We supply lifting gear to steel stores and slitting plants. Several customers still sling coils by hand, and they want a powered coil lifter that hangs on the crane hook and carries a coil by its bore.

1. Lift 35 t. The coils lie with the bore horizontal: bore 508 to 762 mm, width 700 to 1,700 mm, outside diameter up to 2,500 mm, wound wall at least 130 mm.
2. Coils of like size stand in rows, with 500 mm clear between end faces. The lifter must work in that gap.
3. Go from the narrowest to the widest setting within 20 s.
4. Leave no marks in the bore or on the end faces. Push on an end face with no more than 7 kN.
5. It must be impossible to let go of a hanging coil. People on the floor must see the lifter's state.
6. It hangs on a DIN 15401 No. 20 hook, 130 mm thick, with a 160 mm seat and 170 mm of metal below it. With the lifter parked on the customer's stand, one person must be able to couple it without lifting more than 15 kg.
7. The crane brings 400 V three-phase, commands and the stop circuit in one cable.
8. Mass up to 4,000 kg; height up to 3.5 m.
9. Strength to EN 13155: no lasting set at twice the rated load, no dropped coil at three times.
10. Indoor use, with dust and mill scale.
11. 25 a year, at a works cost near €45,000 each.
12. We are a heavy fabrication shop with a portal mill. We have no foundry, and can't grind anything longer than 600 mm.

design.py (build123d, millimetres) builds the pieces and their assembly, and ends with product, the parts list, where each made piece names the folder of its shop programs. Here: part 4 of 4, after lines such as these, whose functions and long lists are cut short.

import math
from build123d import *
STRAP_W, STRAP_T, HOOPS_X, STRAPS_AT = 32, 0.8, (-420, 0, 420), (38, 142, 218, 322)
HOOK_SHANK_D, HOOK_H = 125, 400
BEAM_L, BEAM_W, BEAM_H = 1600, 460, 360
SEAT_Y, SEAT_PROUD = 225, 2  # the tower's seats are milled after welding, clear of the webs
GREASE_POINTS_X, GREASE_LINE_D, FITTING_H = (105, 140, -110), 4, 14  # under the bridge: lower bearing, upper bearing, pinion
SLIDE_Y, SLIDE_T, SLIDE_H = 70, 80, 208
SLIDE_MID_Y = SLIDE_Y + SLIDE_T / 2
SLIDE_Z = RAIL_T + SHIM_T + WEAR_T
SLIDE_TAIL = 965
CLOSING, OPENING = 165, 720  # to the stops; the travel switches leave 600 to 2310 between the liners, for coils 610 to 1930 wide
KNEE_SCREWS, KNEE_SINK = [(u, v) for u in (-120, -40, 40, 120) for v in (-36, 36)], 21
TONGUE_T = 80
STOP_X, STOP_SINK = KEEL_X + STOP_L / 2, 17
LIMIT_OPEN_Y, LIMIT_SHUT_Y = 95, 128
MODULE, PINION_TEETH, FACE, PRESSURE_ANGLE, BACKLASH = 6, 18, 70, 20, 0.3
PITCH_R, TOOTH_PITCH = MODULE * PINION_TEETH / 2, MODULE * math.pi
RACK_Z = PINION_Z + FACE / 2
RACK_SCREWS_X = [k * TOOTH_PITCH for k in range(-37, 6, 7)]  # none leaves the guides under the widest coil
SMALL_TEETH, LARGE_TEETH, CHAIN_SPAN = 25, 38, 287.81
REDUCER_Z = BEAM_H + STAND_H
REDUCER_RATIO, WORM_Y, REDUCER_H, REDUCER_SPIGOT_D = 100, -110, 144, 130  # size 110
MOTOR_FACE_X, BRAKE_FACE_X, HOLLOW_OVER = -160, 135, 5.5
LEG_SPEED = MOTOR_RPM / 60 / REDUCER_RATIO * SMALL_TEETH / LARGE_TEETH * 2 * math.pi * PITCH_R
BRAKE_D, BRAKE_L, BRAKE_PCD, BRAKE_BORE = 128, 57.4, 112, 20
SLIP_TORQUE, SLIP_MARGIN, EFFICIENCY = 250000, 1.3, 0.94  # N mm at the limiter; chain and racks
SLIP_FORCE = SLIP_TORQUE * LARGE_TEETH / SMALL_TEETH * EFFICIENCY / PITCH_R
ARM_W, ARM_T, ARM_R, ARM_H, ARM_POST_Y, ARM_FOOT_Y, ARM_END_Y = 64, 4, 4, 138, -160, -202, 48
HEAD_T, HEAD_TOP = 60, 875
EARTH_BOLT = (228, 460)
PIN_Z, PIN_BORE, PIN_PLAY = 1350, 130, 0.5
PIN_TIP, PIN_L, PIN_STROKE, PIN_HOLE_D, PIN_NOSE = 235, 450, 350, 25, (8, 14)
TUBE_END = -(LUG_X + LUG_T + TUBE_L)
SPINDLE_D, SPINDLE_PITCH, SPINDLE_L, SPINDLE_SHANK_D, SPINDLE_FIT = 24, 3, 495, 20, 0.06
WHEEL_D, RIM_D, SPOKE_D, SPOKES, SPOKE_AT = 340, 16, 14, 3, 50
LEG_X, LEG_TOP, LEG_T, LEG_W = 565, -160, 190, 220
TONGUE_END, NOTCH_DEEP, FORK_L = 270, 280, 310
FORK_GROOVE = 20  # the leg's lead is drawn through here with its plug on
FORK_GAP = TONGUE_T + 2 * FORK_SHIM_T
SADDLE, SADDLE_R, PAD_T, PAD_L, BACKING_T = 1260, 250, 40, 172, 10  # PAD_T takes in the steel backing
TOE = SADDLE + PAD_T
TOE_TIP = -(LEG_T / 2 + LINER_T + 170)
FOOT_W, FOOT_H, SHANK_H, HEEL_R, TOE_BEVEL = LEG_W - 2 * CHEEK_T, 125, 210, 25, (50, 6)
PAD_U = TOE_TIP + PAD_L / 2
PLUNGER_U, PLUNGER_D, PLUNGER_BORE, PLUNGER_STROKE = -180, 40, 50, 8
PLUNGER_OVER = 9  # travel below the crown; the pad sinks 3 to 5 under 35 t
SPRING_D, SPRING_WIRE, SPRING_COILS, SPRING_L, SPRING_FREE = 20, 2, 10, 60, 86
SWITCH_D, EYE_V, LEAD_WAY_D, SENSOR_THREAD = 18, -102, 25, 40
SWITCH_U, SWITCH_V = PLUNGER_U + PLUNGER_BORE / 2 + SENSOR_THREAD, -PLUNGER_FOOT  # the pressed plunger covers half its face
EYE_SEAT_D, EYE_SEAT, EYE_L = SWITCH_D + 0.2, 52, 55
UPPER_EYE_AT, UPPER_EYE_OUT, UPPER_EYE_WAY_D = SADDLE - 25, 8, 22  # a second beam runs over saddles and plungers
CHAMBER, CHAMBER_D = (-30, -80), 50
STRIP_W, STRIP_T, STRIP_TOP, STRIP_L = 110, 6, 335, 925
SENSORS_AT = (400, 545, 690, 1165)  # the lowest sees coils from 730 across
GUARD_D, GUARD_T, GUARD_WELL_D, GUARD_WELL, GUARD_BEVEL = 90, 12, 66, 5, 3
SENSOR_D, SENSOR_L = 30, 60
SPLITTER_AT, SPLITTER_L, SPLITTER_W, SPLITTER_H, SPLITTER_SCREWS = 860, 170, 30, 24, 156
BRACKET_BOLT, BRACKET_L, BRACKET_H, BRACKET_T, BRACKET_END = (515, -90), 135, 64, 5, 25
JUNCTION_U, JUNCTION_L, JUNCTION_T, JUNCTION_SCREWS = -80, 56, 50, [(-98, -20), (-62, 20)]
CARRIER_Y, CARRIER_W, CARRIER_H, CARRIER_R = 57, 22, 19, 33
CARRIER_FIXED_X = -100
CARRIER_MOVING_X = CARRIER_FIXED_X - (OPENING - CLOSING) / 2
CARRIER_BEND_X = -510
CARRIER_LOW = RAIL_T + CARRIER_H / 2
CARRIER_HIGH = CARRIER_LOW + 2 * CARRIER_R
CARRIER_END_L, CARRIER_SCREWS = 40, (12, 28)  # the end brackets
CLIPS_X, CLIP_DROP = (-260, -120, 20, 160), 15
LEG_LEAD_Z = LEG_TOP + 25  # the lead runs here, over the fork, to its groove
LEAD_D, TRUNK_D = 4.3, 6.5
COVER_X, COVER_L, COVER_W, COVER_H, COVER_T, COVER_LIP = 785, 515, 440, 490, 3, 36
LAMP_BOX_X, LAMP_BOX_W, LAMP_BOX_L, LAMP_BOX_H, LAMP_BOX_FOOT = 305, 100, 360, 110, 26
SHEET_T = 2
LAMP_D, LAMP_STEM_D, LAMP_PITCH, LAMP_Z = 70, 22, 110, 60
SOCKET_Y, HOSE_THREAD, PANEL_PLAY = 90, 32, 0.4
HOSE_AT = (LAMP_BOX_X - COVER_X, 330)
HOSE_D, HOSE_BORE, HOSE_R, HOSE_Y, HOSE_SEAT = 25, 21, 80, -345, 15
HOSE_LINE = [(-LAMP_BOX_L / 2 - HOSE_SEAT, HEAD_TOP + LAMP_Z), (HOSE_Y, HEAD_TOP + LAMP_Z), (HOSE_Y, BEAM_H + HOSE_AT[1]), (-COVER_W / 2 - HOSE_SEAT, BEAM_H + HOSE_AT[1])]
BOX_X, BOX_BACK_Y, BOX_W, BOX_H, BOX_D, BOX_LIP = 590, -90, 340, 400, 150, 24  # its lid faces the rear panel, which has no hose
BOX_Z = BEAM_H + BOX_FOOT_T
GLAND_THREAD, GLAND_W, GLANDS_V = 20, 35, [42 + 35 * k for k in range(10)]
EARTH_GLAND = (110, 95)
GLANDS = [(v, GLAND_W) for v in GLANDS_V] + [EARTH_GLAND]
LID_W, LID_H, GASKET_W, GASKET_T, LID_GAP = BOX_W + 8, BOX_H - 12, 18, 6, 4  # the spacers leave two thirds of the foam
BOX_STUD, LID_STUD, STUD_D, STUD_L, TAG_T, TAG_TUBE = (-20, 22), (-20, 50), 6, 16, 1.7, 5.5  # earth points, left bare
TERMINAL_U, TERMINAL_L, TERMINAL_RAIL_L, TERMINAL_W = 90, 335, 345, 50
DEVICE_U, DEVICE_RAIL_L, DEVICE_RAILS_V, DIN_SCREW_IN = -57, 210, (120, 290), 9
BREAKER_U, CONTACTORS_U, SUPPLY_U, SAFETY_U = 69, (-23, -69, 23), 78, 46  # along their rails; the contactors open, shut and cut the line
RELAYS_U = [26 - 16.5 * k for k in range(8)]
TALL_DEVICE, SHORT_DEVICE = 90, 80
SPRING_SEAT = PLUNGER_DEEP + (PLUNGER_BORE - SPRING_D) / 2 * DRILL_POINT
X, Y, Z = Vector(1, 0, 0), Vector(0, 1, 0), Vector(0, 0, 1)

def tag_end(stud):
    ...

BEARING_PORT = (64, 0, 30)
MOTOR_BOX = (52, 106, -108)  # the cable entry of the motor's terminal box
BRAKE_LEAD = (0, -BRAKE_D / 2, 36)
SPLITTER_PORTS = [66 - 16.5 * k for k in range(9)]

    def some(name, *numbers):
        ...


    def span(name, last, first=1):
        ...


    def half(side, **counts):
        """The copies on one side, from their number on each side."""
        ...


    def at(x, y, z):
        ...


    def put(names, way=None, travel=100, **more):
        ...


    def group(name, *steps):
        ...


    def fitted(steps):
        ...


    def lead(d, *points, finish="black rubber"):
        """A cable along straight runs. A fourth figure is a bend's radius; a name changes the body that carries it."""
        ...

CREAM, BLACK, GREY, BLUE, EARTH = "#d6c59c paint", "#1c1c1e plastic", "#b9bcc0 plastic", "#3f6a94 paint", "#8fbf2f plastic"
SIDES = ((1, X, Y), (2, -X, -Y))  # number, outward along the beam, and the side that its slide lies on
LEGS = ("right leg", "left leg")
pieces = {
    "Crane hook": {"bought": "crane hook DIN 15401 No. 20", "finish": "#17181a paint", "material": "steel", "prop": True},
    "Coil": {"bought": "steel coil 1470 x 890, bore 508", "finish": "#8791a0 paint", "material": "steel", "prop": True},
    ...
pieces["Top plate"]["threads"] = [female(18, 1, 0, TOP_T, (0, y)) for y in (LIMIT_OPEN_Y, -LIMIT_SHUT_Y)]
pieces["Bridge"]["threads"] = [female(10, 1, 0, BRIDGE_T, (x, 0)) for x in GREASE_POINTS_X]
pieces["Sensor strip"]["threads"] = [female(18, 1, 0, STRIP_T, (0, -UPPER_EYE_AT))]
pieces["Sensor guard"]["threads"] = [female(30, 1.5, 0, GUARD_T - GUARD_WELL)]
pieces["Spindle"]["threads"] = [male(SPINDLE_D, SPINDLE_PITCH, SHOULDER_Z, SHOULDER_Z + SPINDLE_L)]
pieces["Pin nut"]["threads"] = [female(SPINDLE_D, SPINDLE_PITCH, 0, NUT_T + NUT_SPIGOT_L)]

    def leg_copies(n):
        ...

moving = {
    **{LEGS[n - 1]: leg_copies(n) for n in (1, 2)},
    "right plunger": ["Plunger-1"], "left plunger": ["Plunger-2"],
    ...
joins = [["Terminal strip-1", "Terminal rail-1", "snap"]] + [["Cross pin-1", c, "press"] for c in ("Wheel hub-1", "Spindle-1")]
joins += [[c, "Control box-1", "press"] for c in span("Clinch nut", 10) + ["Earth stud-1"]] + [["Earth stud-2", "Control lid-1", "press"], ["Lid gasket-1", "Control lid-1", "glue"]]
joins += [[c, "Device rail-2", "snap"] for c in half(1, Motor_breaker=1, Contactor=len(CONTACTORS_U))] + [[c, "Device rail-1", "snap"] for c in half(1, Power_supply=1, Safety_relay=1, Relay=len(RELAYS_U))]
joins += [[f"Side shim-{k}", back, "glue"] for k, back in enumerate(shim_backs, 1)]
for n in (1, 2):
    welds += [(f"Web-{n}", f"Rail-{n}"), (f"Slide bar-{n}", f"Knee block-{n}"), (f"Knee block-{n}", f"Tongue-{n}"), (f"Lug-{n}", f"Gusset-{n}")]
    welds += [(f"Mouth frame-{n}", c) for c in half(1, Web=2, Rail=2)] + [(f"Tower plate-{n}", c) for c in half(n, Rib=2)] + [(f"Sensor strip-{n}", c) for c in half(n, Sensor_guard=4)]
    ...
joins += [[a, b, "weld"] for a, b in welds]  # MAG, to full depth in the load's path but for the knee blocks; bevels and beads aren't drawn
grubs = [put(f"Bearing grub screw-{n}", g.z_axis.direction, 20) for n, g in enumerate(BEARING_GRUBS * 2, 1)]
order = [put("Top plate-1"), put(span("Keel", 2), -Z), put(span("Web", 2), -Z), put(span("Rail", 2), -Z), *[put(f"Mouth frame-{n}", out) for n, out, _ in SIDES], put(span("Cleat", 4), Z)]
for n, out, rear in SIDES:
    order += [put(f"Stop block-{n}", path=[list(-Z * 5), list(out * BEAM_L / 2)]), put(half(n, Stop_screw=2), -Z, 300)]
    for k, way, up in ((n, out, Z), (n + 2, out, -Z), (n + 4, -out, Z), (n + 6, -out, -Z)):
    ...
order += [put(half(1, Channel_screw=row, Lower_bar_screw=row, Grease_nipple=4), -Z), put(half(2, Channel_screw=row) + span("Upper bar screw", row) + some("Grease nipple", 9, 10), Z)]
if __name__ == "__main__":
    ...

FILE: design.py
    for n, out, rear in SIDES:
        order += [group(f"slide {n}", put(f"Tongue-{n}"), put(f"Knee block-{n}", rear), put(f"Slide bar-{n}", rear), put(half(n, Knee_screw=len(KNEE_SCREWS)), -rear, 150),
                        put(f"Rack dowel-{n}", -rear, 30), put(f"Rack-{n}", -rear, 45), put(half(n, Rack_screw=len(RACK_SCREWS_X)), rear),
                        put(half(n, Carrier_end=1, Cable_clip=len(CLIPS_X)), -rear), put(half(n, Carrier_end_screw=2, Clip_screw=len(CLIPS_X)), -rear),
                        put(f"Junction bracket-{n}", rear), put(f"Bracket bolt-{n}", rear), put(f"Junction box-{n}", -rear), put(half(n, Junction_screw=2), -rear)),
                  put(f"Carrier foot-{n}", -out, BEAM_L / 2), put(half(n, Carrier_foot_screw=2), -Z), put(f"@slide {n}", out, SLIDE_TAIL + BEAM_L / 2 + 20)]
    for n, out, rear in SIDES:
        order += [put(f"Tail stop-{n}", Z), put(half(n, Tail_stop_screw=2), -rear, 50)]
    order += [  # the racks are in step with the pinion when both legs stand at their inner stops
        group("pinion set", put("Pinion shaft-1"), put("Pinion key-1", X), put("Pinion-1", Z, 400), put("Circlip-1", Z, 300),
              group("lower bearing", put("Bridge-1"), put(span("Grease fitting", 3), Z), put(span("Grease nipple", 13, 11), -Z),
                    put(half(1, Bearing_housing=1, Bearing_outer_ring=1, Bearing_inner_ring=1), Z), put(half(1, Bearing_screw=4), Z)), put("@lower bearing", -Z), *grubs[:2]),
        put("@pinion set", -Z, 600), put(span("Bridge bolt", 4), -Z), put(span("Bridge dowel", 4), -Z),
        put(half(2, Bearing_housing=1, Bearing_outer_ring=1, Bearing_inner_ring=1), Z, 200), put(half(2, Bearing_screw=4), Z), *grubs[2:], put(span("Travel switch", 2), Z), put(span("Travel switch nut", 2), Z),
        put("Sprocket key-1", X), put("Large sprocket-1", Z), put("Circlip-2", Z),
        group("drive", put("Drive stand-1"), put(half(1, Reducer_housing=1, Reducer_wheel=1, Reducer_worm=1), Z), put(span("Reducer screw", 4), Z, 200),
              group("output set", put("Output shaft-1"), put(half(1, Wheel_key=1, Limiter_key=1), X),
                    put(half(1, Limiter_hub=1, Limiter_lining=2, Limiter_sprocket=1, Limiter_plate=1, Limiter_spring=1, Limiter_nut=1), -Z), put("End plate-2", -Z), put("End bolt-2", -Z)),
              put("@output set", -Z, 300), put("End plate-1", Z), put("End bolt-1", Z),
              put(half(1, Motor_housing=1, Motor_cowl=1, Motor_rotor=1), -X), put(some("Motor bolt", 1, 2), path=[list(X * 22), list(Z * 100)]), put(some("Motor bolt", 3, 4), path=[list(X * 22), list(-Z * 100)]),
              put(half(1, Brake_body=1, Brake_armature=1, Brake_disc=1), X), put(span("Brake screw", 3), X)),
        put("@drive", Z, 300), put(span("Stand washer", 4), Z), put(span("Stand screw", 4), Z), put("Chain-1", in_place="threaded"),
        put("Encoder arm-1", Z), put(span("Arm screw", 2), Z), put(half(1, Encoder_body=1, Encoder_hub=1), Z), put(span("Encoder screw", 2), Z), put("Encoder grub screw-1", X, 40),
        group("controls", put("Control box-1"), put(span("Box foot", 2), -Z), put(span("Clinch nut", 10, 5) + ["Earth stud-1"], -Y),
              *[put(some("Clinch nut", k, k + 2), path=[list(-Y * 5), list(way * 40), list(Y * 40)]) for k, way in ((1, Z), (2, -Z))], put(span("Cable gland", len(GLANDS)), -X), put(span("Gland nut", len(GLANDS)), X, 20),
              put(half(1, Terminal_rail=1, Device_rail=2), Y, 200), put(span("Rail screw", 6), Y, 200), put("Stud tag-1", path=[list(Y * 30), list(Z * 30), list(Y * 150)]), put("Stud nut-1", path=[list(Y * 30), list(Z * 30), list(Y * 150)])),
        put("@controls", Z), put(span("Box screw", 4), Z), put(half(1, Terminal_strip=1, Motor_breaker=1, Contactor=len(CONTACTORS_U), Power_supply=1, Safety_relay=1, Relay=len(RELAYS_U)), Y, 200),
        group("lid", put("Control lid-1"), put("Earth stud-2", Y), put(["Lid gasket-1", "Stud tag-2"], -Y), put(span("Lid spacer", 4) + ["Stud nut-2"], -Y)), put("@lid", Y), put(span("Lid screw", 4), Y),
        group("head", put("Head plate-1"), put(span("Lug", 2), Z), put(span("Gusset", 2), Z), put(span("Shelf", 2), -Z), put("Lug boss-1", X), put("Pin tube-1", -X))]
    for n, _, rear in SIDES:
        order += [group(f"tower side {n}", put(f"Tower plate-{n}"), put(half(n, Rib=2), -rear)), put(f"@tower side {n}", -rear), put(half(n, Tower_washer=12)[:8], -rear), put(half(n, Tower_bolt=12)[:8] + [f"Earth bolt-{n}"], -rear)]
    order += [put("Frame tag-1", Y), put("Earth nut-1", Y), put("Earth nut-2", path=[list(-Y * 25), list(Z * 500)]), put("@head", Z)]
    for n, _, rear in SIDES:
        order += [put(half(n, Tower_washer=12)[8:], -rear), put(half(n, Tower_bolt=12)[8:], -rear)]
    order += [
        put("Crane hook-1", Z, 500), group("pin set", put("Pull pin-1"), put("Pin nut-1", -X), put(span("Nut screw", 4), -X)), put("@pin set", -X, 950), put("Guide screw-1", Y),
        group("wheel set", put("Wheel hub-1"), put(span("Spoke", SPOKES), -X), put("Wheel rim-1", -X), put("Tube cap-1", X), put("Thrust washer-1", X),
              put("Spindle-1", X, 120), put("Cross pin-1", Z)), put("@wheel set", -X, SPINDLE_L + 100), put(span("Cap screw", 4), -X)]
    for n, out, rear in SIDES:
        order += [
            group(f"leg {n}", put(f"Outer plate-{n}"), put(f"Foot-{n}", -out), put(half(n, Fork_block=2), -out), put(half(n, Cheek=2), -out), put(f"Inner plate-{n}", path=[list(Z * 30), list(-out * 300)]),
                  put(f"Wing-{2 * n - 1}", rear, 150), put(f"Wing-{2 * n}", -rear, 150),
                  group(f"plunger {n}", put(f"Plunger bush-{n}"), put(f"Plunger wiper-{n}", Z), put(f"Plunger-{n}", -Z)), put(f"Plunger spring-{n}", Z), put(f"@plunger {n}", Z),
                  group(f"saddle {n}", put(f"Saddle plate-{n}"), put(f"Saddle pad-{n}", Z)), put(f"@saddle {n}", Z), put(half(n, Pad_screw=4), Z),
                  put(f"Load switch-{n}", out, 300), put(f"Light barrier-{n}", -out), put(half(n, Sensor_grub_screw=2), -rear, 120), put(f"Heel plug-{n}", out),
                  put(f"Chamber plug-{2 * n - 1}", rear), put(f"Chamber plug-{2 * n}", -rear), put(half(n, Liner=2), -out), put(half(n, Liner_screw=12), -out),
                  group(f"strip {n}", put(f"Sensor strip-{n}"), put(half(n, Sensor_guard=4), -out), put(half(n, Side_sensor=4), -out), put(half(n, Side_sensor_nut=4), out),
                        put(f"Upper light barrier-{n}", -out), put(f"Barrier nut-{n}", -out), put(f"Splitter-{n}", out), put(half(n, Splitter_screw=2), out)),
                  put(f"@strip {n}", -out), put(half(n, Strip_screw=6), -out)),
            put(f"@leg {n}", -Z, 300), put(half(n, Fork_shim=2), out, LEG_T + 10), put(half(n, Leg_washer=6), -Y), put(half(n, Leg_bolt=6), -Y, 300), put(half(n + 2, Leg_washer=6), Y), put(half(n, Leg_nut=6), Y),
            *[put(c, rear) for c in half(n + 2 * len(CLIPS_X), Cable_clip=1, Clip_screw=1)],
            group(f"lamps {n}", put(f"Lamp box-{n}"), put(half(n, Red_lamp=1, Blue_lamp=1, White_lamp=1), out), put(half(n, Lamp_nut=4)[:3], -out, 30), put(f"Amber lamp-{n}", rear), put(f"Lamp nut-{4 * n}", -rear, 30),
                  put(f"Hose fitting-{n}", -rear), put(f"Hose nut-{n}", rear, 20), put("Supply socket-1" if n == 1 else "Blanking plug-3", Z), put(f"Hose nut-{n + 2}", -Z, 20)),
            group(f"hood {n}", put(f"Hood-{n}"), *[put(half(k, Hood_nut=5), path=[list(way * 10), list(-(out + Z) * COVER_L)]) for k, way in ((2 * n - 1, rear), (2 * n, -rear))]),
            put(f"@hood {n}", out, 600), put(f"@lamps {n}", Z), put(half(n, Lamp_box_screw=4), Z)]
        for k, way, fitting in ((2 * n - 1, -rear, f"Hose fitting-{n + 2}"), (2 * n, rear, f"Blanking plug-{n}")):
            order += [group(f"panel {k}", put(f"Side panel-{k}"), put(half(k, Handle=1) + [fitting], way), put(half(k, Handle_screw=2) + [f"Hose nut-{k + 4}"], -way)), put(f"@panel {k}", way), put(half(k, Panel_screw=7), way)]
        order += [put(f"Hose-{n}", -rear)]
    order += [put("Supply plug-1", Z), group("strapped coil", put("Coil-1"), put(span("Coil hoop", len(HOOPS_X)), in_place="tied"), put(span("Coil strap", len(STRAPS_AT)), in_place="tied")),
              put("@strapped coil", -Z, 900, aside={c: list(out * 10 * TOOTH_PITCH) for n, out, _ in SIDES for c in leg_copies(n) + [f"Plunger-{n}"]})]

    # Supply rails
    #   400 V three-phase, 6 A: crane cable, Supply plug and socket, 18 x 0.75 mm2 through gland 10, Terminal strip, Motor breaker (3.5 A).
    #   24 V, 5 A: Power supply, with its own fuse, fed from the Terminal strip; 3 A are drawn with everything on.
    #   Earth: from the plug to the Terminal strip, and from there to the frame (gland 11), the box, its lid and the motor.
    # Loads, and the gland that each cable passes, counted from below
    #   Motor, 3.5 A, 19 A at start: line Contactor 3, then the interlocked Contactors 1 (open) and 2 (shut); 4 x 1.5 mm2, gland 9.
    #   Brake, 1.25 A: released through auxiliary contacts of Contactor 3 and, in series, of Contactor 1 or 2; 2 x 1 mm2, gland 7.
    #   Encoder, 0.1 A: passed on to the crane's controller; 8 x 0.25 mm2, gland 5.
    #   Travel switches: Relays 1 (open end) and 2 (shut end), each in series with its Contactor's coil; glands 3 and 4.
    #   Each leg's seven sensors meet in its Splitter, which gives each a core of its own; 12 x 0.14 mm2, glands 1 and 2.
    #   Side sensors: Relay 3 for the right leg's four and Relay 4 for the left's; a relay is in while any of them sees the coil.
    #   Load switches: Relay 5 for the right foot and Relay 6 for the left; a relay is in while its foot is unloaded and its wire whole.
    #   Light barriers: Relay 7 for the upper beam and Relay 8 for the lower; a relay is in while its beam is clear.
    #   Lamps, 8 x 0.08 A: red for loaded, blue for both legs home, amber for moving, white for both beams clear; 5 x 0.5 mm2, glands 6 and 8.
    # Interlocks
    #   Opening needs Relays 5 and 6. Their contacts lie in series with Contactor 1's coil, and a second pair with Contactor 3's while opening is asked.
    #   Closing needs Relays 7 and 8, and ends when Relays 3 and 4 are both in. The crane stops lowering as the upper beam clears in the bore.
    #   Hoisting is free with both legs home (Relays 3 and 4). Otherwise both feet must be unloaded (Relays 5 and 6) and no coil may lie over the toes' tips, ahead of the plungers:
    #   the upper beam is clear (Relay 7), or the legs stand at the open end (Relay 1), or the crane's controller reads from the Encoder that each has gone 200 back from home.
    #   The stop button is the crane's. Its two channels drop the Safety relay, which cuts all three Contactors' coils, and the brake falls in.
    #   Contactor 3 drops after every move. It closes again only through the mirror contacts of all three, so a welded one is found at once.
    gland_y, strip_x, worm_z = BOX_BACK_Y + GLAND_W, BOX_X - TERMINAL_U - TERMINAL_W / 2, REDUCER_Z + REDUCER_H / 2
    motor_x, motor_z, brake_x = MOTOR_FACE_X - CHAIN_SPAN + MOTOR_BOX[2], worm_z + MOTOR_BOX[1], BRAKE_FACE_X - CHAIN_SPAN + BRAKE_LEAD[2]
    lamp_x, lamp_z, hose_z = LAMP_BOX_X + LAMP_BOX_W / 2 - 24, HEAD_TOP + LAMP_Z, BEAM_H + HOSE_AT[1]
    switch_z, encoder_z, deck_z = SLIDE_Z + SLIDE_H + 91, BEAM_H + ARM_H + 36, BEAM_H + 40
    junction_x, junction_y, junction_z = BRACKET_BOLT[0] + JUNCTION_U, (TONGUE_T - JUNCTION_T) / 2, BRACKET_BOLT[1]
    clip_y, tongue_y, groove_y, port_x, way_x = SLIDE_Y - TRUNK_D / 2 - 1.5, (TONGUE_T + TRUNK_D) / 2 + 1.5, (FORK_GAP + FORK_GROOVE) / 2, LEG_X - LEG_T / 2 + SPLITTER_H, LEG_X + CHAMBER[0]
    sensor_x, toe_z = LEG_X - LEG_T / 2 - STRIP_T - GUARD_T + SENSOR_L, LEG_TOP - TOE

    def to_terminal(gland, x=330):
        return [(x, gland_y, BOX_Z + GLANDS_V[gland - 1]), (strip_x, gland_y, BOX_Z + GLANDS_V[gland - 1])]

    def to_port(k, x):
        return [(x, 0, LEG_TOP - SPLITTER_AT + SPLITTER_PORTS[k]), (port_x, 0, LEG_TOP - SPLITTER_AT + SPLITTER_PORTS[k])]

    def in_hose(x):
        return [(LAMP_BOX_X + x, y, z, HOSE_R) for y, z in HOSE_LINE[1:3]] + [(LAMP_BOX_X + x, -160, hose_z)]

    def in_box(u, v, w):
        return BOX_X - u, BOX_BACK_Y + w, BOX_Z + v

    def wire(d, w, *points):
        """Cores between the units in the control box, w in front of its back."""
        return lead(d, *[in_box(DEVICE_U + u, v, w) for u, v in points])

    def on_side(n, *points):
        return [p if n == 1 or isinstance(p, str) else (-p[0], -p[1], *p[2:]) for p in points]

    cables = [
        lead(18, (LAMP_BOX_X, SOCKET_Y, HEAD_TOP + LAMP_BOX_H + 84), (LAMP_BOX_X, SOCKET_Y, 1200, 300), (LAMP_BOX_X + 40, SOCKET_Y + 30, 1500, 300), (LAMP_BOX_X + 40, SOCKET_Y + 30, PIN_Z + HOOK_H)),  # from the crane
        lead(12, (LAMP_BOX_X - 3.5, SOCKET_Y, HEAD_TOP + LAMP_BOX_H - 14), (LAMP_BOX_X - 3.5, SOCKET_Y, lamp_z), *in_hose(-3.5), *to_terminal(10, LAMP_BOX_X - 3.5)),
        lead(10, (motor_x, WORM_Y + MOTOR_BOX[0] + 3, motor_z), (motor_x, 40, motor_z), (150, 40, motor_z), *to_terminal(9)),
        lead(6, (brake_x, WORM_Y, worm_z + BRAKE_D / 2), (brake_x, WORM_Y, hose_z), (60, WORM_Y, hose_z), *to_terminal(7, 250)),
        lead(6, (44, 0, encoder_z), (150, 0, encoder_z), *to_terminal(5)),
        lead(6, (0, -LIMIT_SHUT_Y, switch_z), (0, -LIMIT_SHUT_Y, deck_z), (200, -LIMIT_SHUT_Y, deck_z), *to_terminal(4)),
        lead(6, (0, LIMIT_OPEN_Y, switch_z), (0, LIMIT_OPEN_Y, deck_z), (180, LIMIT_OPEN_Y, deck_z), *to_terminal(3, 280)),
    ]
    terminals_u, (low, high), tall, short = TERMINAL_U - TERMINAL_W / 2 - DEVICE_U, DEVICE_RAILS_V, TALL_DEVICE / 2, SHORT_DEVICE / 2
    opens_in, opens_out, shuts, line_in, line_out = CONTACTORS_U[0] + 10, CONTACTORS_U[0] - 10, CONTACTORS_U[1], CONTACTORS_U[2] + 10, CONTACTORS_U[2] - 10
    tag_w, terminals_w = SHEET_T + TAG_TUBE / 2, SHEET_T + 55
    lid_w = BOX_D + LID_GAP - TAG_TUBE / 2
    cables += [
        wire(5, 35, (terminals_u, high + 70), (BREAKER_U, high + 70), (BREAKER_U, high + tall)),
        wire(5, 35, (BREAKER_U, high - tall), (BREAKER_U, high - 65), (line_in, high - 65), (line_in, high - short)),
        wire(5, 50, (line_out, high + short), (line_out, high + 60), (opens_in - 10, high + 60), (opens_in - 10, high + short)),
        *[wire(5, 35, (opens_out, high + s * short), (opens_out, high + s * 60), (shuts, high + s * 60), (shuts, high + s * short)) for s in (1, -1)],
        wire(5, 20, (opens_in, high - short), (opens_in, high - 60), (terminals_u, high - 60)),
        *[wire(4, 35, (terminals_u, low + s * 65), (SUPPLY_U, low + s * 65), (SUPPLY_U, low + s * tall)) for s in (1, -1)],
        *[wire(3, 20, (terminals_u, low + s * (60 + 4 * k)), (u, low + s * (60 + 4 * k)), (u, low + s * short)) for k, u in enumerate(RELAYS_U) for s in (1, -1)],
        *[wire(3, 45, (terminals_u, low + s * 58), (SAFETY_U, low + s * 58), (SAFETY_U, low + s * tall)) for s in (1, -1)],
        wire(3, 60, (CONTACTORS_U[2], high - short), (CONTACTORS_U[2], high - 70), (SAFETY_U, low + 70), (SAFETY_U, low + tall)),
        *[wire(3, 50, (u, high - short), (u, high - 70), (relay, low + 70), (relay, low + short)) for u, relay in zip(CONTACTORS_U[:2], RELAYS_U)],
        wire(3, 30, (shuts - 12, high + short), (shuts - 12, high + 76), (terminals_u, high + 76)),
        lead(4, in_box(BOX_STUD[0] + tag_end(STUD_D), BOX_STUD[1], tag_w), in_box(20, BOX_STUD[1], tag_w), in_box(40, 40, 20), in_box(DEVICE_U + terminals_u, 40, 20), finish=EARTH),
        lead(4, in_box(LID_STUD[0] + tag_end(STUD_D), LID_STUD[1], lid_w), in_box(50, LID_STUD[1], lid_w), in_box(70, 300, 130), in_box(TERMINAL_U, 300, 100), in_box(TERMINAL_U, 60, 100), in_box(TERMINAL_U, 60, terminals_w), finish=EARTH),
        lead(6, *[(EARTH_BOLT[0], TAG_TUBE / 2 - SEAT_Y, EARTH_BOLT[1] + z) for z in (tag_end(16), 90)], in_box(300, *EARTH_GLAND), in_box(TERMINAL_U, *EARTH_GLAND), in_box(TERMINAL_U, EARTH_GLAND[0], terminals_w), finish=EARTH),
    ]
    for n, leg in enumerate(LEGS, 1):
        loop = [(CARRIER_BEND_X - CARRIER_R, CARRIER_Y, z, CARRIER_R) for z in (CARRIER_LOW, CARRIER_HIGH)]
        fixed_end, moving_end = (CARRIER_FIXED_X - CARRIER_END_L, CARRIER_Y, CARRIER_LOW), (CARRIER_MOVING_X - CARRIER_END_L, CARRIER_Y, CARRIER_HIGH)
        deck = to_terminal(1, 250)[::-1] + [(STOP_X, 0, BOX_Z + GLANDS_V[0])] if n == 1 else to_terminal(2)[::-1] + [(250, 150, deck_z - 10), (-STOP_X, 150, deck_z - 10), (-STOP_X, 0, deck_z - 10)]
        cables += [
            lead(6, *on_side(n, (lamp_x, -LAMP_PITCH - 5, lamp_z), (LAMP_BOX_X + 6, -LAMP_PITCH - 5, lamp_z), *in_hose(6)), *(to_terminal(8) if n == 1 else [(200, 160, hose_z), *to_terminal(6)])),
            *[lead(3, *on_side(n, (lamp_x, y + 5, lamp_z), (lamp_x - 12, y + 5, lamp_z), (lamp_x - 12, y + LAMP_PITCH - 5, lamp_z), (lamp_x, y + LAMP_PITCH - 5, lamp_z))) for y in (-LAMP_PITCH, 0)],
            lead(3, *on_side(n, (lamp_x, LAMP_PITCH + 5, lamp_z), (LAMP_BOX_X, LAMP_PITCH + 5, lamp_z), (LAMP_BOX_X, LAMP_BOX_L / 2 - 24, lamp_z))),
            lead(12, *on_side(n, fixed_end, *loop, leg, moving_end), finish=BLACK),
            lead(TRUNK_D, *deck, *on_side(n, (STOP_X, 0, 110), (70, CARRIER_Y, CARRIER_LOW), fixed_end, *loop, leg, moving_end, (CARRIER_MOVING_X + 30, CARRIER_Y, CARRIER_HIGH), (CLIPS_X[0] - 30, clip_y, CARRIER_HIGH),
                                          (300, clip_y, CARRIER_HIGH), (300, junction_y, 35), (junction_x, junction_y, 5), (junction_x, junction_y, junction_z + JUNCTION_L / 2 + 14))),
            lead(TRUNK_D, *on_side(n, leg, (junction_x - JUNCTION_L / 2 - 14, junction_y, junction_z), (365, junction_y, junction_z), (365, tongue_y, LEG_LEAD_Z), (LEG_X, tongue_y, LEG_LEAD_Z), (LEG_X, groove_y, LEG_TOP - 60),
                                   (LEG_X, groove_y, LEG_TOP - FORK_L - 40), (LEG_X + 30, 0, LEG_TOP - SPLITTER_AT + 150), *to_port(3, LEG_X + 30))),
            *[lead(LEAD_D, *on_side(n, leg, (sensor_x, 0, LEG_TOP - depth), (x, 0, LEG_TOP - depth), *to_port(k, x))) for depth, k, x in zip(SENSORS_AT, (2, 1, 0), (LEG_X, LEG_X - 15, way_x))],
            *[lead(LEAD_D, *on_side(n, leg, (start, 0, toe_z + v), (way_x + u, y, toe_z + v), (way_x + u, y, toe_z + SHANK_H + 10), (way_x + 15 * k, 0, toe_z + SHANK_H + 70), *to_port(8 - k, way_x + 15 * k)))
              for k, (start, v, u, y) in enumerate(((sensor_x, TOE - SENSORS_AT[-1], -5, 0), (LEG_X - LEG_T / 2 - STRIP_T - UPPER_EYE_OUT + EYE_L, TOE - UPPER_EYE_AT, 0, 6),
                                                    (LEG_X + PLUNGER_U + PLUNGER_BORE / 2 + 51, SWITCH_V, 0, -6), (LEG_X + TOE_TIP + 5 + EYE_L, EYE_V, 6, 0)))],
        ]
    # Grease lines, from the nipples under the bridge to the lower bearing, to the upper one by way of the riser, and onto the pinion's teeth
    (lower_x, upper_x, teeth_x), (port_r, _, port_z) = GREASE_POINTS_X, BEARING_PORT
    cables += [lead(GREASE_LINE_D, *points, finish="zinc steel") for points in (
        [(lower_x, 0, FITTING_H), (lower_x, 0, port_z), (port_r, 0, port_z)],
        [(upper_x, 0, FITTING_H), (upper_x, 0, 40), (STOP_X, -6, 80), (STOP_X, -6, BEAM_H + port_z), (port_r + 20, 0, BEAM_H + port_z), (port_r, 0, BEAM_H + port_z)],
        [(teeth_x, 0, FITTING_H), (teeth_x, 0, RACK_Z), (-PITCH_R - MODULE - 3, 0, RACK_Z)])]

    product = {
        "name": "Motor-driven two-leg coil lifter, 35 t",
        "yearly": 25,
        "pieces": pieces,
        "bodies": {"crane": ["Crane hook-1"], "frame": [c for c in fitted(order) if c != "Crane hook-1" and not any(c in body for body in moving.values())], **moving},
        "joins": joins,
        "joints": [
            {"name": "swing", "type": "hinge", "on": "crane", "moves": "frame", "at": at(0, 0, PIN_Z), "axis": [1, 0, 0], "slack": True},
            {"name": "right leg", "type": "slide", "on": "frame", "moves": "right leg", "at": at(0, SLIDE_MID_Y, SLIDE_Z + SLIDE_H / 2), "axis": [1, 0, 0], "range": [-CLOSING, OPENING]},
            {"name": "left leg", "type": "slide", "on": "frame", "moves": "left leg", "at": at(0, -SLIDE_MID_Y, SLIDE_Z + SLIDE_H / 2), "axis": [-1, 0, 0], "range": [-CLOSING, OPENING]},
            {"name": "pinion", "type": "hinge", "on": "frame", "moves": "pinion", "at": at(0, 0, RACK_Z), "axis": [0, 0, 1]},
            {"name": "output", "type": "hinge", "on": "frame", "moves": "output", "at": at(-CHAIN_SPAN, 0, worm_z), "axis": [0, 0, 1]},
            {"name": "rotor", "type": "hinge", "on": "frame", "moves": "rotor", "at": at(-CHAIN_SPAN, WORM_Y, worm_z), "axis": [1, 0, 0]},
            {"name": "handwheel", "type": "hinge", "on": "frame", "moves": "handwheel", "at": at(TUBE_END, 0, PIN_Z), "axis": [1, 0, 0], "range": [0, 360 * PIN_STROKE / SPINDLE_PITCH]},
            {"name": "pin", "type": "slide", "on": "frame", "moves": "pin", "at": at(0, 0, PIN_Z), "axis": [-1, 0, 0], "range": [0, PIN_STROKE]},  # drawn back only when the lifter is parked
            *[{"name": f"{name} plunger", "type": "slide", "on": f"{name} leg", "moves": f"{name} plunger", "at": at(s * (LEG_X + PLUNGER_U), 0, LEG_TOP - TOE), "axis": [0, 0, 1], "range": [-PLUNGER_OVER, PLUNGER_STROKE], "holds_by": "load",
               "after": {"right leg": 300}}
              for name, s in (("right", 1), ("left", -1))],
            {"name": "coil", "type": "slide", "on": "frame", "moves": "coil", "at": at(LEG_X + PAD_U, 0, LEG_TOP - SADDLE), "axis": [1, 0, 0], "range": [-5, 5], "lifts_off": True},
        ],
        "stops": [{"joint": name, "at": end, "between": pair} for n, name in enumerate(LEGS, 1) for end, pair in ((-CLOSING, [f"Tongue-{n}", f"Stop block-{n}"]), (OPENING, [f"Tail stop-{n}", f"Stop block-{3 - n}"]))]
                 + [{"joint": "pin", "at": end, "between": ["Guide screw-1", "Pin tube-1"]} for end in (0, PIN_STROKE)],
        "couples": [
            {"follows": "pinion", "drive": "right leg", "ratio": -math.degrees(1 / PITCH_R), "between": ["Pinion-1", "Rack-1"]},
            {"follows": "left leg", "drive": "pinion", "ratio": -math.radians(PITCH_R), "between": ["Rack-2", "Pinion-1"]},
            {"follows": "output", "drive": "pinion", "between": ["Limiter sprocket-1", "Large sprocket-1"], "belt": "Chain-1"},
            {"follows": "rotor", "drive": "output", "ratio": REDUCER_RATIO, "between": ["Reducer worm-1", "Reducer wheel-1"], "unit": True},
            {"follows": "pin", "drive": "handwheel", "ratio": SPINDLE_PITCH / 360, "between": ["Pin nut-1", "Spindle-1"]},
        ],
        "springs": [{"copy": f"Plunger spring-{n}", "from": [f"{name} leg", at(s * (LEG_X + PLUNGER_U), 0, LEG_TOP - TOE - SPRING_SEAT)],
                     "to": [f"{name} plunger", at(s * (LEG_X + PLUNGER_U), 0, LEG_TOP - TOE - SPRING_SEAT + SPRING_L)]} for n, name, s in ((1, "right", 1), (2, "left", -1))],
        "drives": [{"joint": "right leg", "by": ["Motor housing-1", "Motor rotor-1"], "rated": round(SLIP_FORCE / SLIP_MARGIN, -2), "peak": round(SLIP_FORCE, -2), "speed": int(LEG_SPEED), "brake": True}],  # both legs together; the limiter sets the peak
        "tools": [{"on": f"Saddle pad-{n}", "at": at(s * (LEG_X + PAD_U), 0, LEG_TOP - SADDLE), "payload_kg": 17500} for n, s in ((1, 1), (2, -1))],
        "cables": cables,
        "order": order,
        "show": [{"move": {"right leg": 60}, "seconds": 0.4}, {"move": {"right leg": 160}, "seconds": 0.3}, {"move": {"right leg": 600, "right plunger": PLUNGER_STROKE, "left plunger": PLUNGER_STROKE}, "seconds": 1.2},
                 {"move": {"right leg": 160, "right plunger": 0, "left plunger": 0}, "seconds": 1.2}, {"move": {"right leg": 0}, "seconds": 0.8},
                 {"move": {"swing": 3}, "seconds": 0.6}, {"move": {"swing": -3}, "seconds": 1}, {"move": {"swing": 0}, "seconds": 0.6}],
        "carries": [{"on": span("Saddle pad", 2), "newtons": 343000}],
        "stands": False,
        "mounted": ["Crane hook-1"],
        "part_of": "overhead crane",
        "spec": {"grams": 3400000, "volts": 400, "watts": 1500,
                 "work": [{"drive": "right leg", "by": "motor", "out": "left leg", "travel": CLOSING + OPENING}, {"drive": "handwheel", "by": "hand", "out": "pin", "travel": PIN_STROKE}]},
    }
